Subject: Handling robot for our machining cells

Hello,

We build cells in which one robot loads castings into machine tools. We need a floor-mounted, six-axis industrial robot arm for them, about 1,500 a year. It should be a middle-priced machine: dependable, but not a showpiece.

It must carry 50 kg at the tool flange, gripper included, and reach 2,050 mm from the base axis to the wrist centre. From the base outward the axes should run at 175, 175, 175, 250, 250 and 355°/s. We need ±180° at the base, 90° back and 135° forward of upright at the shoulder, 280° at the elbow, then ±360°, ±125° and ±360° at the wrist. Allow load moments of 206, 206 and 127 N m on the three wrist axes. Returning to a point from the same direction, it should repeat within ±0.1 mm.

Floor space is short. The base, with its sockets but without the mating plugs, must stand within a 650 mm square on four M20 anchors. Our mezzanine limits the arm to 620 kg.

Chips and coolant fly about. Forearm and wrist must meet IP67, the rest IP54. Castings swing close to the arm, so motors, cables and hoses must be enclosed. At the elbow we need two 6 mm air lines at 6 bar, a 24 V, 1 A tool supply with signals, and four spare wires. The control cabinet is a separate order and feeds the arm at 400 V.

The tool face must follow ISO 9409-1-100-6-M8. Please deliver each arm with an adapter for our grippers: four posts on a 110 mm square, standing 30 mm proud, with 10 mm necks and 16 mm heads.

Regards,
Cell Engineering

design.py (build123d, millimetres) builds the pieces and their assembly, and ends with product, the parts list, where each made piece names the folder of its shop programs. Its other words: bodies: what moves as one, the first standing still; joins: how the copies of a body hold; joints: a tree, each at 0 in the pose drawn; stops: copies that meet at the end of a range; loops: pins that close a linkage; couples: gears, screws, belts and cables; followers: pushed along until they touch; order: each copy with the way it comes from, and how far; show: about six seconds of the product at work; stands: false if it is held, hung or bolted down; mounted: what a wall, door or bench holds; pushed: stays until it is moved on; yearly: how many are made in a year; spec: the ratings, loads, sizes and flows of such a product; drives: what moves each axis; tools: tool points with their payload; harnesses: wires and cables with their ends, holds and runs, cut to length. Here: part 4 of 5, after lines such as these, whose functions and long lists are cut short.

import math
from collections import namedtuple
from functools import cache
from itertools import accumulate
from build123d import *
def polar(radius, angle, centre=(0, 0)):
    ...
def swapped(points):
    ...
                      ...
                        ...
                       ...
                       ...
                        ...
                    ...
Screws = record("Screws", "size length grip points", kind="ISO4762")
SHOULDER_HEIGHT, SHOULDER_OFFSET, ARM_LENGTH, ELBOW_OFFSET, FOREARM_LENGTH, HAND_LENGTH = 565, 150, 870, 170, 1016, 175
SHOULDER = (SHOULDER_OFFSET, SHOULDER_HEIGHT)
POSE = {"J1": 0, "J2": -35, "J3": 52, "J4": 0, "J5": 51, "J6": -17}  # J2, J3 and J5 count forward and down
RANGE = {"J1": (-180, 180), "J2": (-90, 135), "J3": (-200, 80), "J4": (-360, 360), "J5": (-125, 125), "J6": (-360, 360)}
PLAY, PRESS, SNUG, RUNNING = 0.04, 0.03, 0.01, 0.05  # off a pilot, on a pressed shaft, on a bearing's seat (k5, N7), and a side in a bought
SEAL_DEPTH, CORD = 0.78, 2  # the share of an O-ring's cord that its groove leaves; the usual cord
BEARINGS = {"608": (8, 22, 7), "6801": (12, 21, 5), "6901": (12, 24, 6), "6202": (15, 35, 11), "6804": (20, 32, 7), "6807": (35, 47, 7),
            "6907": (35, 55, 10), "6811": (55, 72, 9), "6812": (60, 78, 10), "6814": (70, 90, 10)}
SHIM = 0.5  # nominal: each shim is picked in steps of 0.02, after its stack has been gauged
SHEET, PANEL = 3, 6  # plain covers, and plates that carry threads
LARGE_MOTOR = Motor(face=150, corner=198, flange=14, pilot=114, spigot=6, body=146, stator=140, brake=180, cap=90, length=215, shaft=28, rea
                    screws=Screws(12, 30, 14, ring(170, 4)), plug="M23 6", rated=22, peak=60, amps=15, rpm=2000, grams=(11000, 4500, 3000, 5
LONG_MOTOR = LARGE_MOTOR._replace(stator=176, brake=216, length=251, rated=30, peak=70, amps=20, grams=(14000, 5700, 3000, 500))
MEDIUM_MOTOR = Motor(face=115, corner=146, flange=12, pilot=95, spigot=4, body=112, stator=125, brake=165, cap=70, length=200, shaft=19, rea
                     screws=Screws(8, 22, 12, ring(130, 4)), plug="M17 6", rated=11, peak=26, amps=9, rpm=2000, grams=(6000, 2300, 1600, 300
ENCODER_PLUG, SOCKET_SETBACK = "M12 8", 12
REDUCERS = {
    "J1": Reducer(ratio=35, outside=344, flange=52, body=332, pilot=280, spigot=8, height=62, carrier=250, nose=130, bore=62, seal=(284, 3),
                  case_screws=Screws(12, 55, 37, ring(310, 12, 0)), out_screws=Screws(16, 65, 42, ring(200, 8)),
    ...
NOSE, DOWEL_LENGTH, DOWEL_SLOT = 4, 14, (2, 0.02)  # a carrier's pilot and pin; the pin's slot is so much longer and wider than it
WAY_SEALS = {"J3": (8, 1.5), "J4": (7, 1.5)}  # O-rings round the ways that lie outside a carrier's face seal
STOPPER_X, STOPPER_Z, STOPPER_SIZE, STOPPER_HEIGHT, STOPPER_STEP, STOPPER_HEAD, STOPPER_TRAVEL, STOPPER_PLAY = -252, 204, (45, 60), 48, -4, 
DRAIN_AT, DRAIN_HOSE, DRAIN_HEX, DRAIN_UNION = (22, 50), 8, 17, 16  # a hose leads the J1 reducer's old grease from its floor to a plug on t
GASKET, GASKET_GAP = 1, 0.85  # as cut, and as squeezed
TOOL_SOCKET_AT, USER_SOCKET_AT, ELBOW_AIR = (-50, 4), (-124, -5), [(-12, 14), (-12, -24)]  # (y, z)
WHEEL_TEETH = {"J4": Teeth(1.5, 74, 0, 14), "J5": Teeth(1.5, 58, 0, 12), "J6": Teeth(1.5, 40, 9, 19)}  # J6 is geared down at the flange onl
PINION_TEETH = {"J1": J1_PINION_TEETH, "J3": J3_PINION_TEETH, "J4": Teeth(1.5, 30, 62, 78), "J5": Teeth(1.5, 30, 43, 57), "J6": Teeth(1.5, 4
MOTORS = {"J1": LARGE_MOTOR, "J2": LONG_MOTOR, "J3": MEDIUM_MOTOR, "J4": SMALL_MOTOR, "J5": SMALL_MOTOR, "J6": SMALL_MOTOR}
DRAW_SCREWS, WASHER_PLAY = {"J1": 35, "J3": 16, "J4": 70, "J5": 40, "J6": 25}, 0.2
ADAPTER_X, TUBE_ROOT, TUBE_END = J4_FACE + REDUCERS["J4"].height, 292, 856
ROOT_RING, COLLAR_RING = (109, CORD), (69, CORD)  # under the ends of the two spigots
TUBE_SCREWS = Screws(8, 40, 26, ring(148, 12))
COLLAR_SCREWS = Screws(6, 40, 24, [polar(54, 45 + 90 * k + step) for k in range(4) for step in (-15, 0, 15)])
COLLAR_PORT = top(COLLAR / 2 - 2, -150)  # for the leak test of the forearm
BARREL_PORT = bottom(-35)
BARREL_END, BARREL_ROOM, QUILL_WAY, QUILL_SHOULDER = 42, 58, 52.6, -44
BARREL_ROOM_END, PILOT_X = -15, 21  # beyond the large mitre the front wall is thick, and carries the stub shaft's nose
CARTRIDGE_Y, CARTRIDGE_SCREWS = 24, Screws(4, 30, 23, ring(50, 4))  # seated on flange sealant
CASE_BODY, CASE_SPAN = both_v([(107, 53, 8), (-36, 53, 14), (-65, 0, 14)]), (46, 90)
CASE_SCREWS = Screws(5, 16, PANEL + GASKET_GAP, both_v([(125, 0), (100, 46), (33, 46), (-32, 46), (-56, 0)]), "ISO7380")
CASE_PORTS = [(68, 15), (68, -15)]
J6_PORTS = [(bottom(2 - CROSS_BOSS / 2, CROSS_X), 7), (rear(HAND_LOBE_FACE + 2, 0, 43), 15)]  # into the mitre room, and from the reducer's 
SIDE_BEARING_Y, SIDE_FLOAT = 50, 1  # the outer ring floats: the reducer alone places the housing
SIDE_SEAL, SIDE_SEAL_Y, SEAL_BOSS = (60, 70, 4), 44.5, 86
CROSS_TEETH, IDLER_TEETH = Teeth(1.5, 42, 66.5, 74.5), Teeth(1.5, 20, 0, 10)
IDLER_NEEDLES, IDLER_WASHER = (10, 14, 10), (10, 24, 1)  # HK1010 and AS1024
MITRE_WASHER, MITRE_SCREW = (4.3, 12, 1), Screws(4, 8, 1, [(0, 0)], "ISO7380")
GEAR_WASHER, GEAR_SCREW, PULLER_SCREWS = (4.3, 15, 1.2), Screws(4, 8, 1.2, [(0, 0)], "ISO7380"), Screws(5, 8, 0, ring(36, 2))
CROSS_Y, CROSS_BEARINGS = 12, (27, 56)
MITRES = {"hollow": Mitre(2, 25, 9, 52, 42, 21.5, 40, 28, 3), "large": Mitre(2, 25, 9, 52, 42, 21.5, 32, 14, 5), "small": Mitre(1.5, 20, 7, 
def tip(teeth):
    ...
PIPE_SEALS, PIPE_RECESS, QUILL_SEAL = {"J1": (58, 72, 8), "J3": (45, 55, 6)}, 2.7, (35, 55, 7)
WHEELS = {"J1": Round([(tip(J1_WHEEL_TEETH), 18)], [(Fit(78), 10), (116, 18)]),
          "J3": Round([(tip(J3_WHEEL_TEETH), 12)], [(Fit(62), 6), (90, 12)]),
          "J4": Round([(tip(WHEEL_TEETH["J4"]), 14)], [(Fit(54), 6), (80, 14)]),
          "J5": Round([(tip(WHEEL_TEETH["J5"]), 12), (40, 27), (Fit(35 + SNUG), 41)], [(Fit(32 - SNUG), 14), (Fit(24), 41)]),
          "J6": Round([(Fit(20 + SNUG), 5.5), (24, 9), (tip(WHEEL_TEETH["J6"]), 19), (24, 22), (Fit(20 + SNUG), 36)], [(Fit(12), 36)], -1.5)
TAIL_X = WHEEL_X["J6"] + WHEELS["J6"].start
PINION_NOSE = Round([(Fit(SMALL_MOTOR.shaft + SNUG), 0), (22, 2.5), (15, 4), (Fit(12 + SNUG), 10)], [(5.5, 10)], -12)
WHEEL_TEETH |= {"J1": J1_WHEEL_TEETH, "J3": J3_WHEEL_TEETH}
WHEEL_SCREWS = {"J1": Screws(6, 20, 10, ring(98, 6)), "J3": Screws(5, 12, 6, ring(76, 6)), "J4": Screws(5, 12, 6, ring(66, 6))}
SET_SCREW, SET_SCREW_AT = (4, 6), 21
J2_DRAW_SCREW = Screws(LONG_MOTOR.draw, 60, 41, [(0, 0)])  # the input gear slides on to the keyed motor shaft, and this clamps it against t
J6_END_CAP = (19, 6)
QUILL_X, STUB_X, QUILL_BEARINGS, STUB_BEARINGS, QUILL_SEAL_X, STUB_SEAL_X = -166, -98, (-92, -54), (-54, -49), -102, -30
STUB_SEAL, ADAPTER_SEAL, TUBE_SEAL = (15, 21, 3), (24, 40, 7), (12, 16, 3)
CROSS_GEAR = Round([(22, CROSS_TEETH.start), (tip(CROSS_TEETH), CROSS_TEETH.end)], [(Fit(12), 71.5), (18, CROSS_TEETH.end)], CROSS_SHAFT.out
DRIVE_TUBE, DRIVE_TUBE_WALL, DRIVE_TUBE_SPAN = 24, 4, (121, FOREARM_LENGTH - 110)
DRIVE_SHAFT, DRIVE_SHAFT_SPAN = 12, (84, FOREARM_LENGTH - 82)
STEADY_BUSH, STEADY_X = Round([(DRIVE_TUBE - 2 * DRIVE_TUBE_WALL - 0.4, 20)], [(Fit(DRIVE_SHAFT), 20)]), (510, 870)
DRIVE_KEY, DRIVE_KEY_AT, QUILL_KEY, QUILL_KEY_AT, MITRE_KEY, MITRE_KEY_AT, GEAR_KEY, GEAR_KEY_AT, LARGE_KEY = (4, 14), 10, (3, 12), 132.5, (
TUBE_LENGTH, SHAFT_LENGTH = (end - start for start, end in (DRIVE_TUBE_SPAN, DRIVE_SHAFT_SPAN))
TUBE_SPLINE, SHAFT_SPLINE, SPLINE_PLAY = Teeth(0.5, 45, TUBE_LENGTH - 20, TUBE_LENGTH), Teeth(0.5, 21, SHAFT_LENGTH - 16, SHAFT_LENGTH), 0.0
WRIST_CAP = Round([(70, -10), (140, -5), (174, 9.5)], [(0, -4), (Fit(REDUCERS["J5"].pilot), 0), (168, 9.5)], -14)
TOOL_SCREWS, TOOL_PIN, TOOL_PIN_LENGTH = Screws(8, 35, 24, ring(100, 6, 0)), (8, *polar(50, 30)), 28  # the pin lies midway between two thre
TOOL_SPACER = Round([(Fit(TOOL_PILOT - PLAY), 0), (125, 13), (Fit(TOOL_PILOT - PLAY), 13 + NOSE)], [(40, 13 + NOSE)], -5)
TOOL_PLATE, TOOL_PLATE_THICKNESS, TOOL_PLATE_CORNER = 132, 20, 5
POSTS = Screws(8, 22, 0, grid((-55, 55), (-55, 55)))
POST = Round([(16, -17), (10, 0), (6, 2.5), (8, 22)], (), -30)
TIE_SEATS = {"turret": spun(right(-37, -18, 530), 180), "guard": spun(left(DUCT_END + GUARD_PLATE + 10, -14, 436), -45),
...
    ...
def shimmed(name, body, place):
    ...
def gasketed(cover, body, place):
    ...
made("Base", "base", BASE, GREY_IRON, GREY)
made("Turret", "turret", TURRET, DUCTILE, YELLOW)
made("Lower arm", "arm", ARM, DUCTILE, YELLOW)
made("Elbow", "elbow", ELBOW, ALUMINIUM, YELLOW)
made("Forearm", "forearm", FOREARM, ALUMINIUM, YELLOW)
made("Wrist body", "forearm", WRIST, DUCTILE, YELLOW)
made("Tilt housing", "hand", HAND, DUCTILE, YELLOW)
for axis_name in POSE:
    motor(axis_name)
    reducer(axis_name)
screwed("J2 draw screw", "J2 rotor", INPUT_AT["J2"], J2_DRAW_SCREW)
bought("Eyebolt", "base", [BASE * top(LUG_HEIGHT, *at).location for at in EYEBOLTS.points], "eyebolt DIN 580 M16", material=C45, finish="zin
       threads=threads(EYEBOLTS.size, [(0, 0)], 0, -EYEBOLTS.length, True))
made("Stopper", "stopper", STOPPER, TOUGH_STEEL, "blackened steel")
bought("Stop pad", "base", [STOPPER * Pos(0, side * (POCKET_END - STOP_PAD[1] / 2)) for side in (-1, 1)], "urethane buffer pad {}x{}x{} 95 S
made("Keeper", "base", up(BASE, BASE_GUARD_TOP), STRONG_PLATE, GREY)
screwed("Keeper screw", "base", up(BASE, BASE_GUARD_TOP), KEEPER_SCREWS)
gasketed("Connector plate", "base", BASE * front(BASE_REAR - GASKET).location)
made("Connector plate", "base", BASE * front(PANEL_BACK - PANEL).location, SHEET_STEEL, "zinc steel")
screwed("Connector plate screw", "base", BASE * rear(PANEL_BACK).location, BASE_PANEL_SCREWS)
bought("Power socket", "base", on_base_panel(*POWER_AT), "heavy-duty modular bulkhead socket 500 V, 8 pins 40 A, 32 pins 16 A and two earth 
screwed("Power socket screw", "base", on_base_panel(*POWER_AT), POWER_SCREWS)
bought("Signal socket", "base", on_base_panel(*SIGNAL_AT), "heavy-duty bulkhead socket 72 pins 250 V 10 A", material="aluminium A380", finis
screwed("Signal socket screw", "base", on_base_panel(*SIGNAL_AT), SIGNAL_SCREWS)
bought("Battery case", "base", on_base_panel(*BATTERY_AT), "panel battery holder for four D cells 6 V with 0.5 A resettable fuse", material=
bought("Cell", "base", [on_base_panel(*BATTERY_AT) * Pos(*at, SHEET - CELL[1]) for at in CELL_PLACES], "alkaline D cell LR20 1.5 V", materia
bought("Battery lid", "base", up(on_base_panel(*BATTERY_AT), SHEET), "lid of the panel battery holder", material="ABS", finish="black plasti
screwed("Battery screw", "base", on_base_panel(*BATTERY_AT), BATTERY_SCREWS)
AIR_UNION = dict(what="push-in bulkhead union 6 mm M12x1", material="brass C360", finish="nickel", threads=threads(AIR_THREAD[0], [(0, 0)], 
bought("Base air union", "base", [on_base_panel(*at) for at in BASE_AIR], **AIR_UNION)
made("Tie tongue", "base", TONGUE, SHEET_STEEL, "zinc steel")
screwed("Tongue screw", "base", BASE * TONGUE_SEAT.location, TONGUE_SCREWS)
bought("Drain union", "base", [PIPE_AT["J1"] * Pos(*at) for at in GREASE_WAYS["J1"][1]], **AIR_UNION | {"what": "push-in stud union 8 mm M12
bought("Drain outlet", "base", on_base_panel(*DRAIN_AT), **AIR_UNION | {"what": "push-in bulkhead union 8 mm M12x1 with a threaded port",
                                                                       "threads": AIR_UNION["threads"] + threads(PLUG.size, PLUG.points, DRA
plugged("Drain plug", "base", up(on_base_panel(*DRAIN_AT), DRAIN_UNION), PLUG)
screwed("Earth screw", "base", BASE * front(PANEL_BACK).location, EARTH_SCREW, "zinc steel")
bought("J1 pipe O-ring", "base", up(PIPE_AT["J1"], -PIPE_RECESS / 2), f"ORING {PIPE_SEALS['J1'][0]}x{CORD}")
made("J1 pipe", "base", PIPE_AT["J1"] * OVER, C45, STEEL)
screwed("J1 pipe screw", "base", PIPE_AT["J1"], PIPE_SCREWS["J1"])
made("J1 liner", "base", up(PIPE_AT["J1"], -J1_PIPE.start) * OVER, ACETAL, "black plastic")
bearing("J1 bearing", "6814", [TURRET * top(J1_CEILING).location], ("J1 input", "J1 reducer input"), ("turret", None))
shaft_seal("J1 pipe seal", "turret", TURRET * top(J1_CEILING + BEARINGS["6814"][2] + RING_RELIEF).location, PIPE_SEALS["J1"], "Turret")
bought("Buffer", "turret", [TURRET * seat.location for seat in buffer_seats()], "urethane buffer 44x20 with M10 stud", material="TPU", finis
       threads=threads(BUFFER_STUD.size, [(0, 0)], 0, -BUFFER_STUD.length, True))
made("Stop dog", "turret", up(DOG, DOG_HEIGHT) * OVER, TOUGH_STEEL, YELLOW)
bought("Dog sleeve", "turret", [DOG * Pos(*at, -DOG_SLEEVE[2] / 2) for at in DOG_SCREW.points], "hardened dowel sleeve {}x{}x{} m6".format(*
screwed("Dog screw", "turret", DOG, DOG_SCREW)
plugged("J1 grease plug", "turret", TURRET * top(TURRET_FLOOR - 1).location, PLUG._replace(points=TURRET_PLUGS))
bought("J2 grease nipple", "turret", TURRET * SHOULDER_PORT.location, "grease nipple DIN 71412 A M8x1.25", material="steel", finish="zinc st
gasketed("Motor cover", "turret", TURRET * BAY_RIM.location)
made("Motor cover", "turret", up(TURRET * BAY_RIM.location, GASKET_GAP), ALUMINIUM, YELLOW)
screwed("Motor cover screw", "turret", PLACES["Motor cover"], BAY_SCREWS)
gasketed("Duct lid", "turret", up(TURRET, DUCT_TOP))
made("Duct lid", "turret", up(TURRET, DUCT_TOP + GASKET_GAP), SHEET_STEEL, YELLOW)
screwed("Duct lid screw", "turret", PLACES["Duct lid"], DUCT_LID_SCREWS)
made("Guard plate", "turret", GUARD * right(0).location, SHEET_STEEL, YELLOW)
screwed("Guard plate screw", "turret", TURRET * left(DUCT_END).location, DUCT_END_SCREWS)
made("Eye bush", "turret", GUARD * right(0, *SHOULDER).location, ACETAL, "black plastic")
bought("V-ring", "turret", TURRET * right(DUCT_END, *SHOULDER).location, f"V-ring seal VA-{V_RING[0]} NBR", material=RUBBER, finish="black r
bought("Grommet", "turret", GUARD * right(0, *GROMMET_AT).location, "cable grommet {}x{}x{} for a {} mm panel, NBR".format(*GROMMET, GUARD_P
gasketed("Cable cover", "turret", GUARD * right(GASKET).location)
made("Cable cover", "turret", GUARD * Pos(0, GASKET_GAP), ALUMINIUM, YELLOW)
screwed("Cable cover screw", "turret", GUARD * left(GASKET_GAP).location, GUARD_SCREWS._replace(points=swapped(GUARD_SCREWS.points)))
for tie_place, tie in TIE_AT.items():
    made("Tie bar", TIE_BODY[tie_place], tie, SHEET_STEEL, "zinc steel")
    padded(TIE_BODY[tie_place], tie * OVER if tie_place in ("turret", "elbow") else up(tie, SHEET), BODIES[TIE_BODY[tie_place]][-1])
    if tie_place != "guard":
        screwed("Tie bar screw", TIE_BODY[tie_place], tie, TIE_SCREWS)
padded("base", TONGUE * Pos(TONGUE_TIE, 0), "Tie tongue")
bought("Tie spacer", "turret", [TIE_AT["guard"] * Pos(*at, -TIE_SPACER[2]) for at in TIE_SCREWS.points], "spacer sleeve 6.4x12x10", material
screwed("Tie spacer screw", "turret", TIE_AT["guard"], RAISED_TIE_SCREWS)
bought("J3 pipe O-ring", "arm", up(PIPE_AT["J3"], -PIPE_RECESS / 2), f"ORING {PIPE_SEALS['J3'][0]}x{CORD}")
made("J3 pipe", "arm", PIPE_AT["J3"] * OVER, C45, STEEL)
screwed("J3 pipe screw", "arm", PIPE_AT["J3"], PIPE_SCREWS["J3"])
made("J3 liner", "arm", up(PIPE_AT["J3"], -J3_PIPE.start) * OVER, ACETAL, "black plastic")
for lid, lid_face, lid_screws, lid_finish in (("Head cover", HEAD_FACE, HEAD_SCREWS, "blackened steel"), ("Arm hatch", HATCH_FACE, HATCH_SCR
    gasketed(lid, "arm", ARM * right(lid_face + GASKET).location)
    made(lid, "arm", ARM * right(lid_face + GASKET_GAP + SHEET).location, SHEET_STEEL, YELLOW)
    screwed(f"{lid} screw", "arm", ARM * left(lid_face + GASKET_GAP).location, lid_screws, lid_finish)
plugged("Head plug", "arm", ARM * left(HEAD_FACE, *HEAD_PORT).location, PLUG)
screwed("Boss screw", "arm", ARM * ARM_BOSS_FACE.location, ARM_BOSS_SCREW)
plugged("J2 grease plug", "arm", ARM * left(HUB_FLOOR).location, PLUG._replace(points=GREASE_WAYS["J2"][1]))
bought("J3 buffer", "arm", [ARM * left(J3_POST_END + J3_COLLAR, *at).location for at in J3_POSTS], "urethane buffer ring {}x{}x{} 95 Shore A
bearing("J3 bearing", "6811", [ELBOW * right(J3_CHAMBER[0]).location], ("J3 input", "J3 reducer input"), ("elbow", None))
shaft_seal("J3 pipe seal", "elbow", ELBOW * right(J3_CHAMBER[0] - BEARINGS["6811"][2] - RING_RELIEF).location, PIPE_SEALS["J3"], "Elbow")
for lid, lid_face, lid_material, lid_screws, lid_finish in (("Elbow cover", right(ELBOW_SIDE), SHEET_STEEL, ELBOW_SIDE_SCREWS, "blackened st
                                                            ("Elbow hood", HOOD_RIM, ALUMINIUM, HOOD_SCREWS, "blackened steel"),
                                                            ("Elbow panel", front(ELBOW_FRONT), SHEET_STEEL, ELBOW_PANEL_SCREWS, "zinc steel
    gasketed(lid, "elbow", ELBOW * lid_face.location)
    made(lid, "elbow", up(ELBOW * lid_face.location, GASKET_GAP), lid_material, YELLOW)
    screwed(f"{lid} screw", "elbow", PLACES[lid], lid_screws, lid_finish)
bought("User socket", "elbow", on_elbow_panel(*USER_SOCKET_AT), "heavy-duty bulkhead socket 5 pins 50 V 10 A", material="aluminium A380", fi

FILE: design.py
screwed("User socket screw", "elbow", on_elbow_panel(*USER_SOCKET_AT), USER_SCREWS, "zinc steel")
bought("Tool socket", "elbow", on_elbow_panel(*TOOL_SOCKET_AT), "round flange socket 9 pins 24 V 2 A", material="PBT-GF30", finish="#2f74c8 plastic", grams=30)
screwed("Tool socket screw", "elbow", on_elbow_panel(*TOOL_SOCKET_AT), TOOL_SOCKET_SCREWS, "zinc steel")
bought("Elbow air union", "elbow", [on_elbow_panel(*at) for at in ELBOW_AIR], **AIR_UNION)
bought("Air elbow", "elbow", up(on_elbow_panel(*ELBOW_AIR[1]), 16), "plug-in elbow 6 mm", material="PBT-GF30", finish="black plastic")
joined("Air elbow", "Elbow air union-2")
plugged("Elbow grease plug", "elbow", [ELBOW * plane.location for plane, _ in ELBOW_PORTS], PLUG)
joined("Pinion nose", "J4 pinion")
bearing("Nose bearing", "6901", [up(PLACES["Pinion nose"][0], PINION_NOSE.outer[2][1])], ("J4 rotor", "Pinion nose"), ("elbow", None))
bearing("Tail bearing", "6804", [FOREARM * front(TAIL_X).location], ("J6 shaft", "J6 wheel"), ("elbow", None))
shimmed("Tail", "elbow", ELBOW * front(TAIL_X - SHIM, 0, ELBOW_OFFSET).location)

# forearm and its shafts
made("Forearm adapter", "forearm", OUTPUTS["J4"], C45, YELLOW)
plugged("J4 outlet plug", "forearm", OUTPUTS["J4"] * J4_OUTLET.location, PLUG)
shaft_seal("Adapter seal", "forearm", up(OUTPUTS["J4"], NOSE + 1), ADAPTER_SEAL, "Forearm adapter")
bought("Root O-ring", "forearm", FOREARM * front(TUBE_ROOT + NOSE + CORD * SEAL_DEPTH / 2).location, "ORING {}x{}".format(*ROOT_RING))
bought("Collar O-ring", "forearm", FOREARM * front(TUBE_END - NOSE - CORD * SEAL_DEPTH / 2).location, "ORING {}x{}".format(*COLLAR_RING))
screwed("Forearm screw", "forearm", FOREARM * front(TUBE_ROOT).location, TUBE_SCREWS)
screwed("Collar screw", "forearm", FOREARM * rear(TUBE_END).location, COLLAR_SCREWS)
made("Drive tube", "J5 shaft", TUBE_AT, C45, STEEL)
made("Drive shaft", "J6 shaft", SHAFT_AT, C45, STEEL)
keyed("Tube key", "J5 shaft", TUBE_AT * drive_key_seat(DRIVE_TUBE).plane.location, DRIVE_KEY)
keyed("Shaft key", "J6 shaft", SHAFT_AT * drive_key_seat(DRIVE_SHAFT).plane.location, DRIVE_KEY)
joined("Tube key", "Drive tube")
joined("Shaft key", "Drive shaft")
for number in (1, 2):
    made("Steady bush", "J6 shaft", FOREARM * front(STEADY_X[number - 1]).location, BRONZE, "bronze")
    joined(f"Steady bush-{number}", "Drive shaft", "glue")
joined("J6 wheel", "Drive shaft", "glue")  # both wheels are keyed, and set in retaining compound
joined("J5 wheel", "Drive tube", "glue")
shaft_seal("Tube seal", "J5 shaft", FOREARM * front(DRIVE_TUBE_SPAN[1] - TUBE_SEAL[2]).location, TUBE_SEAL, "Drive tube")
screwed("Set screw", "J5 shaft", WHEEL_AT["J5"] * left((DRIVE_TUBE - PLAY) / 2, 0, SET_SCREW_AT).location, Screws(*SET_SCREW, SET_SCREW[1], [(0, 0)], "ISO4026"))
bearing("J5 wheel bearing", "6807", [up(WHEEL_AT["J5"], WHEELS["J5"].outer[1][1] + k * BEARINGS["6807"][2]) for k in (0, 1)], ("J5 shaft", "J5 wheel"), ("J4 input", "J4 reducer input"))
bearing("J6 wheel bearing", "6804", [up(WHEEL_AT["J5"], k * BEARINGS["6804"][2]) for k in (0, 1)], ("J6 shaft", "J6 wheel"), ("J5 shaft", "J5 wheel"))

# wrist
made("Quill", "quill", up(ALONG, QUILL_X), TOUGH_STEEL, STEEL)
made("Stub shaft", "stub", up(ALONG, STUB_X), TOUGH_STEEL, STEEL)
made("Stub sleeve", "stub", up(ALONG, STUB_BEARINGS[1] + BEARINGS["6801"][2]), C45, STEEL)
bearing("Quill bearing", "6907", [up(ALONG, x) for x in QUILL_BEARINGS], ("quill", "Quill"), ("forearm", None))
bearing("Stub bearing", "6801", [up(ALONG, x) for x in STUB_BEARINGS], ("stub", "Stub shaft"), ("quill", None))
bearing("Pilot bearing", "608", [up(ALONG, PILOT_X)], ("stub", "Stub shaft"), ("forearm", None))
shimmed("Pilot", "forearm", up(ALONG, PILOT_X + BEARINGS["608"][2]))
shimmed("Quill", "forearm", up(ALONG, QUILL_BEARINGS[0]) * OVER)
circlip("Quill circlip", "forearm", up(ALONG, QUILL_BEARINGS[0] - SHIM) * OVER, 55, "Wrist body")
shaft_seal("Stub seal", "quill", up(ALONG, STUB_SEAL_X), STUB_SEAL, "Quill")
shaft_seal("Quill seal", "forearm", up(ALONG, QUILL_SEAL_X), QUILL_SEAL, "Wrist body")
made("Cartridge", "forearm", WRIST * left(CARTRIDGE_Y).location, C45, STEEL)
screwed("Cartridge screw", "forearm", WRIST * left(BARREL_END).location, CARTRIDGE_SCREWS)
shaft_seal("Side seal", "hand", HAND * left(SIDE_SEAL_Y).location, SIDE_SEAL, "Tilt housing")
bearing("Side bearing", "6812", [WRIST * left(SIDE_BEARING_Y).location], ("forearm", "Cartridge"), ("hand", None))
for number, (cross_body, cross) in enumerate((("first cross", FIRST_CROSS), ("second cross", SECOND_CROSS)), 1):
    made("Cross shaft", cross_body, cross, TOUGH_STEEL, STEEL)
    keyed("Mitre key", cross_body, cross * CROSS_SHAFT_CUTS[0].plane.location, MITRE_KEY)
    made("Cross gear", cross_body, cross, GEAR_STEEL, STEEL)
    joined(f"Cross gear-{number}", f"Cross shaft-{number}")
    keyed("Gear key", cross_body, cross * CROSS_SHAFT_CUTS[1].plane.location, GEAR_KEY)
    bought("Gear washer", cross_body, up(cross, CROSS_GEAR.inner[0][1]), "washer {}x{}x{}".format(*GEAR_WASHER), material=C45, finish="blackened steel")
    screwed("Gear screw", cross_body, PLACES["Gear washer"][-1], GEAR_SCREW)
keyed("Mitre key", "stub", up(ALONG, STUB_X) * STUB_CUTS[0].plane.location, MITRE_KEY)
keyed("Mitre key", "J6 input", INPUT_AT["J6"] * INPUT_KEY_SEATS["J6"].plane.location, MITRE_KEY)
keyed("J5 input key", "J5 input", INPUT_AT["J5"] * INPUT_KEY_SEATS["J5"].plane.location, LARGE_KEY)
keyed("Quill key", "quill", up(ALONG, QUILL_X) * QUILL_CUTS[0].plane.location, QUILL_KEY)
# The shim under its circlip takes up each pair's end play. The bearings are open, and let the grease through to the mitre gears.
bearing("First cross bearing", "6202", [up(FIRST_CROSS, y - CROSS_Y) for y in CROSS_BEARINGS], ("first cross", "Cross shaft-1"), ("forearm", None))
bearing("Second cross bearing", "6202", [up(SECOND_CROSS, y - CROSS_Y) for y in CROSS_BEARINGS], ("second cross", "Cross shaft-2"), ("hand", None))
CROSS_CLIP = CROSS_BEARINGS[1] + BEARINGS["6202"][2] - CROSS_Y
shimmed("Cross", "forearm", up(FIRST_CROSS, CROSS_CLIP))
shimmed("Cross", "hand", up(SECOND_CROSS, CROSS_CLIP))
circlip("First cross circlip", "forearm", up(FIRST_CROSS, CROSS_CLIP + SHIM), 35, "Cartridge")
circlip("Second cross circlip", "hand", up(SECOND_CROSS, CROSS_CLIP + SHIM), 35, "Tilt housing")
made("Idler", "idler", IDLER_PLACE, GEAR_STEEL, STEEL)
bought("Idler bearing", "idler", IDLER_PLACE, "drawn-cup needle bearing HK1010 {}x{}x{}".format(*IDLER_NEEDLES), material="bearing steel 100Cr6", finish=STEEL)
joined("Idler bearing", "Idler")
bought("Idler washer", "hand", IDLER_STUD, "thrust washer AS1024 {}x{}x{}".format(*IDLER_WASHER), material="spring steel", finish=STEEL)
made("Idler pin", "hand", IDLER_STUD, GEAR_STEEL, STEEL)
joined("Idler pin", "Tilt housing")


def mitre(name, kind, body, place, shaft=None):
    g = MITRES[kind]
    bought(name, body, place, f"hardened and ground mitre gear module {g.module} {g.count} teeth bore {g.bore}", material=GEAR_STEEL, finish=STEEL)
    if shaft:
        joined(BODIES[body][-1], shaft)
    shimmed(name, "first cross" if body == "cross mitre" else body, place * OVER)  # sets the mounting distance


mitre("Hollow mitre", "hollow", "quill", J5_DRIVER, "Quill")
mitre("Large mitre", "large", "J5 input", J5_DRIVEN, "J5 reducer input")
mitre("Small mitre", "small", "stub", J6_DRIVER, "Stub shaft")
mitre("Small mitre", "small", "cross mitre", FIRST_MITRE)
mitre("Small mitre", "small", "second cross", SECOND_MITRE, "Cross shaft-2")
mitre("Small mitre", "small", "J6 input", J6_DRIVEN, "J6 reducer input")
for cross_body, cross_mitre in (("first cross", FIRST_MITRE), ("second cross", SECOND_MITRE)):
    bought("Mitre washer", cross_body, up(cross_mitre, SMALL.length), "large washer ISO 7093 M4 12x1", material=C45, finish="blackened steel")
    screwed("Mitre screw", cross_body, up(cross_mitre, SMALL.length), MITRE_SCREW)
gasketed("Gear cover", "hand", HAND * right(CASE_SPAN[1] + GASKET).location)
made("Gear cover", "hand", HAND * right(CASE_SPAN[1] + CASE_SCREWS.grip).location, SHEET_STEEL, YELLOW)
screwed("Gear cover screw", "hand", HAND * left(CASE_SPAN[1]).location, CASE_SCREWS._replace(points=swapped(CASE_SCREWS.points)), "zinc steel")
plugged("Gear cover plug", "hand", HAND * left(CASE_SPAN[1] + CASE_SCREWS.grip).location, SMALL_PLUG._replace(points=swapped(CASE_PORTS)))
plugged("J6 grease plug", "hand", [HAND * plane.location for plane, _ in J6_PORTS], SMALL_PLUG, "zinc steel")
plugged("Barrel plug", "forearm", WRIST * BARREL_PORT.location, PLUG)
plugged("Collar plug", "forearm", WRIST * COLLAR_PORT.location, SMALL_PLUG, "zinc steel")
made("Wrist cap", "hand", CASES["J5"], BAR_ALUMINIUM, YELLOW)
plugged("Wrist grease plug", "hand", up(CASES["J5"], WRIST_CAP.start) * OVER, PLUG, "zinc steel")

# flange and tooling
TOOL_PLATE_AT = up(TOOL, TOOL_SPACER.outer[1][1])
bought("J6 end cap", "flange", up(OUTPUTS["J6"], NOSE - J6_END_CAP[1]), "end cap seal {}x{} NBR".format(*J6_END_CAP), material=RUBBER, finish="black rubber")
joined("J6 end cap", "J6 reducer carrier")  # its rubber skin is 0.2 over its seat and is drawn as fitted
made("Tool flange", "flange", OUTPUTS["J6"], C45, "blackened steel")
made("Tool spacer", "flange", TOOL, BAR_ALUMINIUM, "#202024 anodised")
bought("Tool dowel", "flange", TOOL * Pos(*TOOL_PIN[1:], -DOWEL_LENGTH / 2), f"ISO2338 {TOOL_PIN[0]}x{TOOL_PIN_LENGTH}")
joined("Tool dowel", "Tool spacer")
made("Tool plate", "flange", TOOL_PLATE_AT, BAR_ALUMINIUM, "aluminium", threads=threads(POSTS.size, POSTS.points, TOOL_PLATE_THICKNESS, 0))
screwed("Tool screw", "flange", TOOL, TOOL_SCREWS)
made("Post", "flange", [TOOL_PLATE_AT * Pos(*at, TOOL_PLATE_THICKNESS) * OVER for at in POSTS.points], STAINLESS, "stainless steel",
     threads=threads(POSTS.size, [(0, 0)], POST.outer[2][1], POSTS.length, True))


# ================================================================ joints and drives
def hinge(name, on, moves, place, axis=(0, 0, 1)):
    limits = {"range": [end - POSE[name] for end in RANGE[name]], "after": {other: 0 for other in POSE if other != name}} if name in RANGE else {}
    return {"name": name, "type": "hinge", "on": on, "moves": moves, "at": list(place.position), "axis": way(place, *axis), **limits}


JOINTS = [hinge("J1", "base", "turret", up(CASES["J1"], 30), (0, 0, -1)), hinge("J2", "turret", "arm", up(CASES["J2"], 40)), hinge("J3", "arm", "elbow", up(CASES["J3"], 25)),
          hinge("J4", "elbow", "forearm", up(CASES["J4"], 40)), hinge("J5", "forearm", "hand", WRIST, (0, 1, 0)), hinge("J6", "hand", "flange", TOOL),
          *[hinge(f"{j} rotor", MOTOR_LINK[j], f"{j} rotor", ROTORS[j]) for j in MOTORS],
          *[hinge(f"{j} input", on, f"{j} input", INPUT_AT[j]) for j, on in (("J1", "turret"), ("J3", "elbow"), ("J4", "elbow"), ("J5", "hand"), ("J6", "hand"))],
          hinge("J5 shaft", "elbow", "J5 shaft", WHEEL_AT["J5"]), hinge("J6 shaft", "elbow", "J6 shaft", WHEEL_AT["J6"]),
          hinge("quill", "forearm", "quill", J5_DRIVER), hinge("stub", "forearm", "stub", J6_DRIVER), hinge("cross mitre", "forearm", "cross mitre", FIRST_MITRE),
          hinge("first cross", "hand", "first cross", FIRST_CROSS), hinge("idler", "hand", "idler", IDLER_PLACE), hinge("second cross", "hand", "second cross", SECOND_CROSS),
          {"name": "stopper", "type": "slide", "on": "base", "moves": "stopper", "at": list(STOPPER.position), "axis": way(STOPPER, 0, 1, 0), "range": [-STOPPER_TRAVEL, STOPPER_TRAVEL], "holds_by": "load"}]
LOOPS = [{"between": [a, b], "at": list(place.position), "axis": way(place, 1, 0, 0)} for a, b, place in (
    ("cross mitre", "first cross", PLACES["Mitre key"][0]), ("J6 shaft", "stub", SHAFT_AT * beside(tip(SHAFT_SPLINE), SHAFT_LENGTH - DRIVE_KEY_AT).location),
    ("J5 shaft", "quill", TUBE_AT * beside(tip(TUBE_SPLINE), TUBE_LENGTH - DRIVE_KEY_AT).location))]


def geared(follows, drive, ratio, follower, driver, **more):
    return {"follows": follows, "drive": drive, "ratio": ratio, "between": [follower, driver], **more}


def spur_ratio(joint):
    return WHEEL_TEETH[joint].count / PINION_TEETH[joint].count if joint in WHEEL_TEETH else 1


UNIT_RATIO = {j: -r.ratio if j in ("J3", "J5") else r.ratio for j, r in REDUCERS.items()}  # input against case
COUPLES = [*[geared(INPUT_BODY[j], j, UNIT_RATIO[j], f"{j} reducer input-1", f"{j} reducer carrier-1", unit=True) for j in REDUCERS],
           geared("quill", "J5 input", -1 - 1 / UNIT_RATIO["J5"], "Hollow mitre-1", "Large mitre-1"),  # the teeth are 1 : 1; the rest is the turn of the case
           geared("second cross", "J6 input", -1, "Small mitre-3", "Small mitre-4"),
           geared("idler", "second cross", -CROSS_TEETH.count / IDLER_TEETH.count, "Idler-1", "Cross gear-2"),
           geared("first cross", "idler", -IDLER_TEETH.count / CROSS_TEETH.count, "Cross gear-1", "Idler-1"),
           geared("stub", "cross mitre", -1, "Small mitre-1", "Small mitre-2"),
           *[geared(f"{j} rotor", f"{j} shaft" if j in WHEEL_KEYS else f"{j} input", -spur_ratio(j), f"{j} pinion-1", f"{j} wheel-1") for j in PINION_TEETH]]
EFFICIENCY = {"J1": 0.8, "J2": 0.85, "J3": 0.85, "J4": 0.8, "J5": 0.8, "J6": 0.75}
SPEED = {"J1": 175, "J2": 175, "J3": 175, "J4": 250, "J5": 250, "J6": 355}
COUPLED = {"J5": {"with": "J4"}, "J6": {"with": "J5"}}  # the J6 motor turns with J4 too

def drive(joint):
    reduction = abs(UNIT_RATIO[joint]) - (joint == "J5")  # the J5 case turns, and its motor doesn't ride on it
    rated, peak = (round(torque * reduction * spur_ratio(joint) * EFFICIENCY[joint]) for torque in (MOTORS[joint].rated, MOTORS[joint].peak))
    return {"joint": joint, "by": [f"{joint} stator-1", f"{joint} rotor-1"], "rated": rated, "peak": peak, "speed": SPEED[joint], "brake": True, **COUPLED.get(joint, {})}


CYCLE = [(-35, 65, -55, 0, 12, 0, 1.4),  # reach out over the part
         (-35, 78, -58, 0, 2, 60, 0.7),  # come down on it
         (20, 30, -60, 90, -110, 60, 1.3),  # lift and turn it
         (80, 60, -65, 180, -129, 240, 1.3),  # set it down
         (0, 0, 0, 0, 0, 0, 1.5)]


# ================================================================ order of assembly
def copies(*names):
    return [copy for name in names for copy in ([f"{name}-{k + 1}" for k in range(len(PLACES[name]))] if name in PLACES else [name])]


def axis_of(copy):
    name, _, number = copy.rpartition("-")
    return PLACES[name][int(number) - 1]


def put(*names, by=0, on=None):
    """A step that comes along the z axis of its first copy, or of another place, from so far off."""
    named = copies(*names)
    return {"put": named} | ({"from": way(on or axis_of(named[0]), z=math.copysign(1, by)), "travel": abs(by)} if by else {})


def led(frame, *names, path):
    return {"put": copies(*names), "path": [way(frame, *move) for move in path]}


def swung_in(name, centre, lift):
    """Screws under an overhang: each comes in from the side, toward the axis, and then goes down."""
    places = [centre.inverse() * place for place in PLACES[name]]
    return [led(centre, copy, path=[(0, 0, lift), (3 * at.position.X, 3 * at.position.Y, 0)]) for copy, at in zip(copies(name), places)]


def group(name, *steps):
    return {"group": name, "steps": list(steps)}


def rings(name, number=1):
    return f"{name} inner-{number}", f"{name} outer-{number}"


def reducer_steps(joint):
    parts = {"J2": ("case", "carrier"), "J4": ("case", "carrier", "input", "cone", "cup")}.get(joint, ("case", "carrier", "input"))
    seals = [f"{joint} carrier O-ring", *[f"{joint} way O-ring"] * (joint in WAY_SEALS)]
    wheel = [put(f"{joint} wheel", by=50), put(f"{joint} wheel screw", by=50)] if joint in WHEEL_SCREWS else []
    return [put(*[f"{joint} reducer {part}" for part in parts]), put(f"{joint} case O-ring", by=-80), put(*seals, by=50), put(f"{joint} dowel", by=50), *wheel]


def motor_steps(joint, by=0, path=None):
    nose = [put("Pinion nose", by=20), put(*rings("Nose bearing"), by=20)] if joint == "J4" else [put(f"{joint} draw washer", by=20)] if joint in PINION_TEETH else []
    pinion = [put(f"{joint} pinion" if joint in PINION_TEETH else f"{joint} reducer input", by=50), *nose, put(f"{joint} draw screw", by=80)]
    return [group(f"{joint} motor", put(*[f"{joint} {part}" for part in ("stator", "rotor", "brake", "encoder")]), put(f"{joint} motor O-ring", by=-60), *pinion),
            led(TURRET, f"@{joint} motor", path=path) if path else put(f"@{joint} motor", by=by, on=STATORS[joint]), put(f"{joint} motor screw", by=by)]


def plug_steps(name, by):
    return [put(f"{part}-{k + 1}", by=by) for k in range(len(PLACES[name])) for part in (f"{name} ring", name)]


def tie_steps(bar, screw, by, screws="Tie bar screw"):
    return [group(f"tie bar {bar}", put(f"Tie bar-{bar}"), put(f"Tie pad-{bar}", by=10)),
            put(f"@tie bar {bar}", by=by, on=axis_of(f"Tie bar-{bar}")), put(f"{screws}-{screw}", f"{screws}-{screw + 1}", by=by)]


def carrier_screws_from_both_sides():
    sides = {copy: math.copysign(1, (HAND.inverse() * axis_of(copy)).position.Z) for copy in copies("J5 carrier screw")}
    return [led(HAND, *[copy for copy in sides if sides[copy] == side], path=[(0, 38, 0), (0, 0, 220 * side)]) for side in (1, -1)]


def cross_group(name, number):
    """A cross shaft gets its bearings and its mitre gear under the press, before it goes into the wrist."""
    return group(name.lower(), put(f"Cross shaft-{number}"), put(*rings(f"{name} bearing"), by=-40), put(*rings(f"{name} bearing", 2), by=40), put(f"Small mitre shim-{number + 1}", by=-20),
                 put(f"Mitre key-{number}", f"Gear key-{number}", by=20), put(f"Small mitre-{number + 1}", by=30), put(f"Mitre washer-{number}", by=20), put(f"Mitre screw-{number}", by=20))


def cross_steps(name, number):
    return [put(f"@{name.lower()}", by=100, on=SIDEWAYS), put(f"Cross shim-{number}", by=40), put(f"{name} circlip", by=40),
            *[put(f"{part}-{number}", by=40) for part in ("Cross gear", "Gear washer", "Gear screw")]]


def lid_steps(name, by, screws_by):
    return [put(f"{name} gasket", by=by), put(name, by=by), put(f"{name} screw", by=screws_by)]


SIDEWAYS = ARM * left(0).location
ORDER = [
    put("Base"), put("Eyebolt", by=120), put("Stop pad", by=40), put("Stopper", by=40), put("Keeper", by=40), put("Keeper screw", by=50),
    group("J1 reducer", *reducer_steps("J1"), put(*rings("J1 bearing"), by=30)), group("dog", put("Stop dog"), put("Dog sleeve", by=-30)),
    group("turret", put("Turret"), put("J1 pipe seal", by=-100), put("@J1 reducer", by=100, on=CASES["J1"]), put("J1 case screw", by=90),
          put("@dog", by=70, on=DOG), put("Dog screw", by=70)),
    *[group(f"{joint} pipe", put(f"{joint} pipe"), put(f"{joint} liner", by=-210)) for joint in PIPES],
    put("@turret", by=60, on=BASE), put("J1 carrier screw", by=250), put("Drain union", by=200), put("J1 pipe O-ring", by=200), put("@J1 pipe", by=360, on=PIPE_AT["J1"]), put("J1 pipe screw", by=200),
    group("tongue", put("Tie tongue"), put("Tie pad-6", by=10)), put("@tongue", by=200, on=PIPE_AT["J1"]), put("Tongue screw", by=200),
    *plug_steps("J1 grease plug", 400), put("J2 grease nipple", by=60), put("Buffer-1", by=200), put("Buffer-2", by=200), *tie_steps(1, 1, 260),
    group("J2 reducer", *reducer_steps("J2")), put("@J2 reducer", by=300, on=SIDEWAYS), put("J2 case screw", by=260),
    *motor_steps("J1", 450), *motor_steps("J2", 320),
    put("Lower arm", by=260, on=SIDEWAYS), put("J2 carrier screw", by=180), *plug_steps("J2 grease plug", 140), *tie_steps(3, 3, 110), *tie_steps(5, 7, 110),
    put("J3 buffer", by=-30), put("Boss screw", by=30),
    group("J3 reducer", *reducer_steps("J3"), put(*rings("J3 bearing"), by=30)),
    group("J5 tube", put("Drive tube"), put("Tube key", by=20)), group("J6 rod", put("Drive shaft"), put("Steady bush", by=450), put("Shaft key", by=20)),
    group("J6 wheel", put("J6 wheel"), put(*rings("Tail bearing"), by=-20)),
    # The wheels are pressed together before tube and shaft go in, while a sleeve can back the inner rings through the J5 wheel's bore
    group("drive lines", put("J5 wheel"), put(*rings("J6 wheel bearing", 2), by=-40), put(*rings("J6 wheel bearing"), by=-40), put("@J6 wheel", by=-40, on=ALONG),
          put("@J6 rod", by=80, on=ALONG), put("@J5 tube", by=830, on=ALONG), put("Set screw", by=50)),
    group("J4 reducer", *reducer_steps("J4"), put(*rings("J5 wheel bearing", 2), by=-40), put(*rings("J5 wheel bearing"), by=-40), put("@drive lines", by=-860, on=ALONG)),
    group("elbow", put("Elbow"), put("J3 pipe seal", by=-120), put("@J3 reducer", by=120, on=SIDEWAYS), put("J3 case screw", by=80),
          put("Tail shim", by=120), put("@J4 reducer", by=120, on=ALONG), put("J4 case screw", by=110), *motor_steps("J3", 300), *motor_steps("J4", 340), *motor_steps("J5", 340), *motor_steps("J6", 340),
          *tie_steps(4, 5, 190), *plug_steps("Elbow grease plug", 60)),
    put("@elbow", by=-60, on=SIDEWAYS), put("J3 carrier screw", by=130), put("J3 pipe O-ring", by=110), put("@J3 pipe", by=230, on=SIDEWAYS), put("J3 pipe screw", by=110),
    group("adapter", put("Forearm adapter"), put("Adapter seal", by=-20), *plug_steps("J4 outlet plug", 20)),
    put("@adapter", by=700, on=ALONG), put("J4 carrier screw", by=700), put("Tube seal", by=40),
    put("Root O-ring", by=700), put("Forearm", by=670, on=ALONG), *swung_in("Forearm screw", ALONG, 42),
    group("stub", put("Stub shaft"), put(*rings("Stub bearing"), by=90), put(*rings("Stub bearing", 2), by=90), put("Stub sleeve", by=90)),
    group("quill", put("Quill"), put(*rings("Quill bearing"), by=-100), put(*rings("Quill bearing", 2), by=60), put("@stub", by=90, on=ALONG), put("Stub seal", by=70),
          put("Hollow mitre shim", by=-80), put("Quill key", by=30), put("Small mitre shim-1", by=-60), put("Mitre key-3", by=20),
          put("Hollow mitre", by=80), put("Small mitre-1", by=60), put(*rings("Pilot bearing"), by=20)),
    group("wrist body", put("Wrist body"), put("Pilot shim", by=-210), put("@quill", by=-210, on=ALONG), put("Quill shim", by=90), put("Quill circlip", by=90), put("Quill seal", by=-90),
          *plug_steps("Collar plug", 20)),
    group("cartridge", put("Cartridge"), put(*rings("Side bearing"), by=-50)), cross_group("First cross", 1), cross_group("Second cross", 2),
    group("idler", put("Idler"), put("Idler bearing", by=20)),
    group("J5 reducer", *reducer_steps("J5"), put("Large mitre shim", by=-30), put("J5 input key", by=20), put("Large mitre", by=40)),
    group("J6 reducer", *reducer_steps("J6"), put("Small mitre shim-4", by=-20), put("Mitre key-4", by=10), put("Small mitre-4", by=30), put("J6 end cap", by=20)),
    group("wrist", put("Tilt housing"), put("Side seal", by=60), *plug_steps("J6 grease plug", 20),
          *cross_steps("Second cross", 2), put("@wrist body", by=-200, on=ALONG), put("@cartridge", by=90, on=SIDEWAYS), put("Cartridge screw", by=70), *cross_steps("First cross", 1),
          put("Idler washer", by=30), put("@idler", by=30, on=SIDEWAYS), put("Idler pin", by=40),
          put("@J5 reducer", by=-100, on=SIDEWAYS), *carrier_screws_from_both_sides(), *plug_steps("Barrel plug", 20),
          put("Wrist cap", by=-30), put("J5 case screw", by=40), *plug_steps("Wrist grease plug", 20), put("@J6 reducer", by=60, on=TOOL), put("J6 case screw", by=70),
          put("Tool flange", by=30), put("J6 carrier screw", by=40), *lid_steps("Gear cover", -20, 20), *plug_steps("Gear cover plug", 20)),
    put("Collar O-ring", by=110), put("@wrist", by=110, on=ALONG), *swung_in("Collar screw", ALONG, -42),
    group("guard plate", put("Guard plate"), put("Eye bush", by=-60), put("V-ring", by=60), put("Grommet", by=-30)),
    put("@guard plate", by=60, on=SIDEWAYS), put("Guard plate screw", by=30), put("Cable cover gasket", by=-20), put("Tie spacer", by=20), *tie_steps(2, 1, 30, "Tie spacer screw"),
    put("Connector plate gasket", by=-20),
    group("connector plate", put("Connector plate"), put("Power socket", "Signal socket", by=30), put("Power socket screw", "Signal socket screw", by=40),
          put("Base air union", "Drain outlet", by=50), *plug_steps("Drain plug", 40), put("Battery case", by=80), put("Cell", by=80),
          put("Battery lid", by=40), put("Battery screw", by=40), put("Earth screw", by=80)),
    put("@connector plate", by=70, on=on_base_panel(0, 0)), put("Connector plate screw", by=50),
    group("elbow panel", put("Elbow panel"), put("User socket", by=30), put("User socket screw", by=40), put("Tool socket", by=40), put("Tool socket screw", by=40),
          put("Elbow air union", by=50), put("Air elbow", by=30)),
    put("Elbow panel gasket", by=20), put("@elbow panel", by=40, on=ALONG), led(ELBOW, "Elbow panel screw", path=[(70, 0, 0), (0, -400, 0)]),
    *lid_steps("Duct lid", 20, 20), put("Cable cover", by=70, on=SIDEWAYS), put("Cable cover screw", by=70),
    *lid_steps("Arm hatch", -100, 100), *lid_steps("Head cover", -40, 40), *plug_steps("Head plug", 20),
    *lid_steps("Elbow cover", 30, 30), *lid_steps("Elbow hood", 160, 130), *lid_steps("Motor cover", 260, 220),
    group("tool spacer", put("Tool spacer"), put("Tool dowel", by=30)),
    put("@tool spacer", by=20, on=TOOL), put("Tool plate", by=20), put("Tool screw", by=50), put("Post", by=-40),
]


# ================================================================ wiring
# Supply rails. All but the battery come from the control cabinet, whose stop circuit opens the servo contactors and drops the brakes.
#   400 V three-phase   six-axis amplifier, power socket   J1 15 A on 4 mm2 and J2 20 A on 6 mm2, with 40 A pins; J3 9 A on 1.5 mm2; J4 to J6 2.5 A on 0.5 mm2
#   90 V                brake outputs, power socket        0.4 A for each of the six brakes, through the motor's power plug
#   5 V                 axis cards, signal socket          0.3 A for each of the six encoders, which answer on a screened serial pair
#   6 V                 four cells in the base             keeps the encoders counting while the cabinet is off
#   24 V                tool inputs and outputs            1 A to the tool socket on the elbow, and four free lines to the user socket
# Every screen has a drain wire, which ends on a pin at both ends and is bonded to an earth screw of its own in the base.
# Through J1, J2 and J3 the wires and thin torsion cables lie loose and greased, so that each twists by itself, and they are tied
# with the axis at the middle of its range. That asks 430 degrees a metre of them along the J1 and J3 axes. At J2 the loop takes
# a quarter of the swing by bending, and the rest twists its 300 mm by 280 degrees a metre.
MOTOR_WIRES = {"J1": (4, 0.5), "J2": (6, 0.5), "J3": (1.5, 0.34), "J4": (0.5, 0.34), "J5": (0.5, 0.34), "J6": (0.5, 0.34)}  # mm2 of phases and of brake leads
# Contacts of U, V, W, earth, brake + and brake -. The leading earth contact, which is bonded to the shell, is the third position of an
# M23 power insert (1, 2, PE, 4, 5, 6) and the sixth of the M17 and M12 inserts (1 to 5, PE).
POWER_PINS = {"M23 6": (1, 2, 6, "PE", 4, 5), "M17 6": (1, 2, 3, "PE", 4, 5), "M12 power 6": (1, 2, 3, "PE", 4, 5)}
DRAIN = ("PE", "clear", 0)
ENCODER_CORES = [("+5V", "red", 0.3), ("0V", "black", 0.3), ("{} REQ", "white", 0.02), ("{} XREQ", "blue", 0.02), ("+6V", "orange", 0.01)]
TOOL_CORES = [("+24V", "brown", 1), ("0V", "blue", 1), ("IN1", "white", 0.01), ("IN2", "green", 0.01), ("IN3", "yellow", 0.01), ("OUT1", "grey", 0.2), ("OUT2", "pink", 0.2), ("HAND BROKEN", "red", 0.01)]
USER_CORES = [(f"USER{k + 1}", colour, 1) for k, colour in enumerate(("white", "brown", "green", "yellow"))]
SIGNAL_CABLES = {**{f"{joint} encoder": (ENCODER_CORES, 0.2, 4.5) for joint in MOTORS}, "tool": (TOOL_CORES, 0.14, 4.6), "user": (USER_CORES, 0.14, 4)}  # cores, mm2, diameter
FIRST_PINS = dict(zip(SIGNAL_CABLES, accumulate((len(cores) + 1 for cores, _, _ in SIGNAL_CABLES.values()), initial=1)))
TRUNK, BRANCH = 25, 20  # the bundle through J1, and beyond the turret


def point(frame, *at):
    return list((frame * Pos(*at)).position)


def points(frame, *places):
    return [point(frame, *at) for at in places]


def service_bow(y, z):
    """From the connector plate round the left of the base to the tongue. The bow lets the plate come 150 out, wired."""
    return points(BASE, (-215, y, z), (-150, 45 + y / 4, 70 + z / 2), (-115, 150, 110 + z / 4), (-62, 195, 100 + z / 5), (-20, 162, 72))


def end(copy, by, mouth, **more):
    place = axis_of(copy) * mouth.location
    return {"on": copy, "by": by, "at": point(place), "out": way(place), "row": way(place, 1, 0, 0), **more}


def panel_end(copy, panel, by, offset=0, **more):
    return end(copy, by, flipped(top(-8, offset)), drawn=copy, **more) | {"on": panel}


def tie(bar, pad, bundle):
    place = PLACES["Tie pad"][pad - 1]
    return {"tie": bar, "at": point(place, 0, 0, TIE_PAD[2] + bundle / 2), "along": way(place, 0, 1, 0)}


def breakout(frame, at, along):
    return {"at": point(frame, *at), "along": way(frame, *along)}


def covered(cover, *via):
    return {"via": list(via), "cover": cover}


def motor_ends(joint):
    m, label = MOTORS[joint], f"axis number on the sleeve, and a lead that reaches only {joint}"
    contacts = {"mm2": 6, "amps": 30} if m.plug == LARGE_MOTOR.plug else {}  # 2 mm power contacts with the large crimp barrel
    return {f"{joint} power": end(f"{joint} brake-1", m.plug, power_socket(m), keyed=label, **contacts), f"{joint} encoder": end(f"{joint} encoder-1", ENCODER_PLUG, encoder_socket(m), keyed=label)}


def motor_wires():
    wires, taken = [], {"heavy power": 0, "power": 0}
    for joint, (phase, brake) in MOTOR_WIRES.items():
        amps = MOTORS[joint].amps
        leads = [(f"{joint} U", phase, "red", amps), (f"{joint} V", phase, "white", amps), (f"{joint} W", phase, "black", amps), ("PE", phase, "green-yellow", 0),
                 (f"{joint} BRAKE+", brake, "yellow", 0.4), (f"{joint} BRAKE-", brake, "blue", 0.4)]
        for pin, (net, size, colour, load) in zip(POWER_PINS[MOTORS[joint].plug], leads):
            module = "heavy power" if size > 2.5 else "power"
            taken[module] += 1
            wires.append([net, f"{module}.{taken[module]}", f"{joint} power.{pin}", f"{size} mm2 flex PTFE 600 V {colour}", load])
    return wires


def signal_cable(to):
    cores, size, diameter = SIGNAL_CABLES[to]
    return {"kind": f"{len(cores)}x{size} screened twisted-pair torsion robot cable with drain wire", "d": diameter, "from": "signal", "to": to,
            "cores": [[net.format(to[:2]), str(FIRST_PINS[to] + k), str(k + 1), colour, amps] for k, (net, colour, amps) in enumerate([*cores, DRAIN])]}


# The bundle crosses J2 in a turn round the axis, which winds and unwinds as a coil does: (radius, angle from the front upward, y)
J2_LOOP = [point(TURRET, x, y, z) for radius, angle, y in ((44, 140, 296), (36, 70, 292), (28, 0, 278), (23, -70, 258), (23, -140, 236), (23, -200, 214), (28, -250, 192)) for x, z in [polar(radius, angle, SHOULDER)]]
HARNESSES = [{
    "name": "Arm", "after": "Connector plate gasket-1",
    "ends": {"heavy power": panel_end("Power socket-1", "Connector plate-1", "heavy-duty 8", -32, amps=40, mm2=6),
             "power": panel_end("Power socket-1", "Connector plate-1", "heavy-duty 34", 22, amps=16, mm2=4),
             "signal": panel_end("Signal socket-1", "Connector plate-1", "heavy-duty 72"),
             "battery": end("Battery case-1", "solder", flipped(top(SHEET - BATTERY_CASE[1])), pitch=12),
             "earth": end("Earth screw-1", "ring M6", Plane((0, 0, 0), (0, 0, 1), (1, 0, 0))),
             "screen earth": end("Earth screw-2", "ring M6", Plane((0, 0, 0), (0, 0, 1), (1, 0, 0))),
             "screens": {"by": "splice", "at": point(BASE, -238, -22, 92), "along": way(BASE, 0, 1, 0)},
             "backup": {"by": "splice", "at": point(BASE, -190, -20, 132), "along": way(BASE, 0, 1, 0)},
             "return": {"by": "splice", "at": point(BASE, -195, 22, 128), "along": way(BASE, 0, 1, 0)},
             "arm earth": end("Tie bar screw-3", "ring M6", Plane((0, 0, 0), (0, 0, 1), (0, -1, 0))),
             "tool": panel_end("Tool socket-1", "Elbow panel-1", "M17 9", fitted_in_place=True), "user": panel_end("User socket-1", "Elbow panel-1", "heavy-duty 5", fitted_in_place=True),
             **{f"{place.lower()} air {k}": end(f"{place} air union-{k}", "fitting", flipped(top(-12))) for place in ("Base", "Elbow") for k in (1, 2)},
             "grease way": end("Drain union-1", "fitting", top(DRAIN_UNION)), "grease outlet": end("Drain outlet-1", "fitting", flipped(top(-12))),
             **{name: plug for joint in MOTORS for name, plug in motor_ends(joint).items()}},
    "holds": {"base": tie("Tie tongue-1", len(TIE_SEATS) + 1, TRUNK),
              **{place: tie(f"Tie bar-{number}", number, TRUNK if place == "turret" else BRANCH) for number, place in enumerate(TIE_SEATS, 1)},
              "plate": breakout(BASE, (-162, -10, 100), (0.6, 0.8, 0)), "shoulder": breakout(TURRET, (90, -125, 452), (0.6, -0.8, 0)), "wrist": breakout(ELBOW, (-72, -150, 82), (0, 1, 0))},
    "runs": [covered("sleeve", "heavy power", 160, point(BASE, -235, -78, 126), "plate"), covered("sleeve", "power", 142, point(BASE, -230, -36, 120), "plate"),
             covered("braid", "signal", 150, point(BASE, -225, -58, 74), "plate", 385, *service_bow(-30, 100)[2:], "base"),
             ["base air 1", 475, *service_bow(52, 48), "base"], ["base air 2", 470, *service_bow(80, 40), "base"],
             ["grease outlet", 485, *service_bow(22, 50), "base", 185, *points(BASE, (-26, 56, 58), (-50, 14, 84), (-59, 0, 125)), "grease way"],
             ["earth", 160, point(BASE, -272, -52, 100), "plate"],
             ["screen earth", 95, *points(BASE, (-272, 10, 98), (-245, 5, 94)), "screens", 90, point(BASE, -245, -55, 80), "signal"],
             ["battery", 65, "return", 45, "backup", 180, *points(BASE, (-195, -70, 115), (-235, -80, 78)), "signal"],
             ["base", 560, *points(BASE, (-12, 52, 62), (-4, 12, 100), (0, 0, 170), (0, 0, 350), (-8, -9, 445)), "turret"],
             covered("sleeve", "turret", 140, *points(TURRET, (-14, -16, 572), (4, -26, 592), (8, -52, 574)), "J1 power"),
             ["turret", 215, *points(TURRET, (-24, -24, 570), (-62, -44, 585), (-102, -76, 564), (-106, -100, 551)), "J1 encoder"],
             covered("sleeve", "turret", 285, *points(TURRET, (-10, -20, 568), (20, -22, 582), (48, -34, 548), (58, -68, 476)), "shoulder"),
             covered("sleeve", "shoulder", 165, *points(TURRET, (100, -190, 456), (92, -238, 480)), "J2 power"), ["shoulder", 220, *points(TURRET, (160, -200, 462), (200, -235, 500)), "J2 encoder"],
             covered("braid", "turret", 745, *points(TURRET, (-26, -18, 566), (-60, -14, 582), (-96, -20, 556), (-102, -30, 470), (-98, -30, 410), (-94, 20, 365), (-88, 130, 364), (-86, 230, 364), (-88, 272, 362), (-72, 296, 378)), "guard"),
             ["guard", 660, *J2_LOOP, point(ARM, -12, 176, 130), "arm"],
             ["arm", 120, *points(TIE_AT["arm"], (6, -45, 15), (18, -62, 10), (28, -48, 6)), "arm earth"],
             covered("braid", "arm", 585, *points(ARM, (-5, 180, 500), (0, 180, 730)), "head"),
             ["head", 435, *points(ARM, (0, 192, 830), (0, 176, 866), (0, 125, 872), (0, 20, 870)), "elbow"],
             covered("sleeve", "elbow", 120, *points(ELBOW, (6, -186, -4), (4, -188, -30), (-18, -170, -36)), "J3 power"),
             ["elbow", 185, *points(ELBOW, (12, -190, 10), (30, -190, 38), (10, -168, 56)), "J3 encoder"],
             ["elbow", 210, *points(ELBOW, (12, -186, 4), (46, -192, 0), (88, -146, -4)), "user"],
             ["elbow", 280, *points(ELBOW, (12, -186, 6), (44, -192, 6), (68, -145, 4), (88, -68, 4)), "tool"],
             ["elbow", 315, *points(ELBOW, (12, -186, 10), (42, -188, 18), (58, -130, 22), (86, -26, 16)), "elbow air 1"],
             ["elbow", 315, *points(ELBOW, (12, -186, 0), (42, -188, -12), (58, -130, -18), (86, -26, -23)), "elbow air 2"],
             covered("braid", "elbow", 180, *points(ELBOW, (2, -186, 16), (-2, -194, 50), (-35, -192, 78)), "wrist"),
             covered("sleeve", "wrist", 165, *points(ELBOW, (-82, -100, 75), (-84, -45, 72), (-75, -14, 74)), "J5 power"), ["wrist", 110, point(ELBOW, -72, -102, 60), "J5 encoder"],
             ["wrist", 145, *points(ELBOW, (-76, -104, 102), (-72, -101, 150)), "J4 encoder"],
             covered("sleeve", "wrist", 190, *points(ELBOW, (-82, -100, 105), (-90, -84, 152), (-82, -45, 160)), "J4 power"),
             ["wrist", 225, *points(ELBOW, (-84, -100, 105), (-98, -78, 155), (-86, -28, 162)), "J6 encoder"],

             covered("sleeve", "wrist", 290, *points(ELBOW, (-86, -96, 105), (-100, -65, 155), (-92, 0, 158), (-76, 52, 162)), "J6 power")],
    "wires": [*motor_wires(), ["PE", "power.33", "arm earth.1", "2.5 mm2 flex PTFE 600 V green-yellow"], ["PE", "power.34", "earth.1", "4 mm2 green-yellow"],
              ["PE", "screens.1", "screen earth.1", "1.5 mm2 green-yellow"],
              *[["PE", "screens.1", f"signal.{FIRST_PINS[to] + len(cores)}", "AWG26 green-yellow"] for to, (cores, _, _) in SIGNAL_CABLES.items()],
              ["+6V", "battery.1", "backup.1", "AWG24 orange", 0.06], ["0V", "battery.2", "return.1", "AWG24 black", 0.06],
              *[[net, f"{splice}.1", f"signal.{FIRST_PINS[joint + ' encoder'] + core}", f"AWG26 {colour}", 0.01]
                for joint in MOTORS for net, splice, core, colour in (("+6V", "backup", 4, "orange"), ("0V", "return", 1, "black"))]],
    "cables": [*[signal_cable(to) for to in SIGNAL_CABLES],
               *[{"kind": "PU hose 6x4", "d": HOSE, "from": f"base air {k}", "to": f"elbow air {k}"} for k in (1, 2)],
               {"kind": "PA hose 8x6", "d": DRAIN_HOSE, "from": "grease way", "to": "grease outlet"}],
}]


def placed(name, piece):
    return [place * piece for place in PLACES[name]]


if __name__ == "__main__":
    assembly = Compound(children=[
        *placed("Base", make_base()),  # Base
        *placed("Turret", make_turret()),  # Turret
        *placed("Lower arm", make_lower_arm()),  # Lower arm
        *placed("Elbow", make_elbow()),  # Elbow
        *placed("Forearm", make_forearm()),  # Forearm
        *placed("Wrist body", make_wrist_body()),  # Wrist body
        *placed("Tilt housing", make_tilt_housing()),  # Tilt housing
        *placed("J1 stator", make_stator(LARGE_MOTOR)),  # J1 stator
        *placed("J1 rotor", make_rotor(LARGE_MOTOR)),  # J1 rotor
        *placed("J1 brake", make_brake(LARGE_MOTOR)),  # J1 brake
        *placed("J1 encoder", make_encoder(LARGE_MOTOR)),  # J1 encoder
        *placed("J1 motor O-ring", make_o_ring(*LARGE_MOTOR.seal)),  # J1 motor O-ring
        *placed("J1 motor screw", screw_of(LARGE_MOTOR.screws)),  # J1 motor screw
        *placed("J1 pinion", make_pinion("J1")),  # J1 pinion
        *placed("J1 draw washer", make_draw_washer("J1")),  # J1 draw washer
        *placed("J1 draw screw", make_screw(LARGE_MOTOR.draw, DRAW_SCREWS["J1"])),  # J1 draw screw
        *placed("J1 wheel", make_wheel("J1")),  # J1 wheel
        *placed("J1 reducer case", make_reducer_case("J1")),  # J1 reducer case
        *placed("J1 reducer carrier", make_reducer_carrier("J1")),  # J1 reducer carrier
        *placed("J1 reducer input", make_reducer_input("J1")),  # J1 reducer input
        *placed("J1 case O-ring", make_o_ring(*REDUCERS["J1"].seal)),  # J1 case O-ring
        *placed("J1 carrier O-ring", make_o_ring(*REDUCERS["J1"].face_seal)),  # J1 carrier O-ring
        *placed("J1 dowel", make_dowel(REDUCERS["J1"].dowel[0])),  # J1 dowel
        *placed("J1 case screw", screw_of(REDUCERS["J1"].case_screws)),  # J1 case screw
        *placed("J1 carrier screw", screw_of(REDUCERS["J1"].out_screws)),  # J1 carrier screw
        *placed("J1 wheel screw", screw_of(WHEEL_SCREWS["J1"])),  # J1 wheel screw
        *placed("J2 stator", make_stator(LONG_MOTOR)),  # J2 stator
        *placed("J2 rotor", make_rotor(LONG_MOTOR)),  # J2 rotor
        *placed("J2 brake", make_brake(LONG_MOTOR)),  # J2 brake
        *placed("J2 encoder", make_encoder(LONG_MOTOR)),  # J2 encoder
        *placed("J2 motor O-ring", make_o_ring(*LONG_MOTOR.seal)),  # J2 motor O-ring
        *placed("J2 motor screw", screw_of(LONG_MOTOR.screws)),  # J2 motor screw
        *placed("J2 draw screw", screw_of(J2_DRAW_SCREW)),  # J2 draw screw
        *placed("J2 reducer case", make_reducer_case("J2")),  # J2 reducer case
        *placed("J2 reducer carrier", make_reducer_carrier("J2")),  # J2 reducer carrier
        *placed("J2 reducer input", make_reducer_input("J2")),  # J2 reducer input
        *placed("J2 case O-ring", make_o_ring(*REDUCERS["J2"].seal)),  # J2 case O-ring
        *placed("J2 carrier O-ring", make_o_ring(*REDUCERS["J2"].face_seal)),  # J2 carrier O-ring
        *placed("J2 dowel", make_dowel(REDUCERS["J2"].dowel[0])),  # J2 dowel
        *placed("J2 case screw", screw_of(REDUCERS["J2"].case_screws)),  # J2 case screw
        *placed("J2 carrier screw", screw_of(REDUCERS["J2"].out_screws)),  # J2 carrier screw
        *placed("J3 stator", make_stator(MEDIUM_MOTOR)),  # J3 stator
        *placed("J3 rotor", make_rotor(MEDIUM_MOTOR)),  # J3 rotor
        *placed("J3 brake", make_brake(MEDIUM_MOTOR)),  # J3 brake
        *placed("J3 encoder", make_encoder(MEDIUM_MOTOR)),  # J3 encoder
        *placed("J3 motor O-ring", make_o_ring(*MEDIUM_MOTOR.seal)),  # J3 motor O-ring
        *placed("J3 motor screw", screw_of(MEDIUM_MOTOR.screws)),  # J3 motor screw
        *placed("J3 pinion", make_pinion("J3")),  # J3 pinion
        *placed("J3 draw washer", make_draw_washer("J3")),  # J3 draw washer
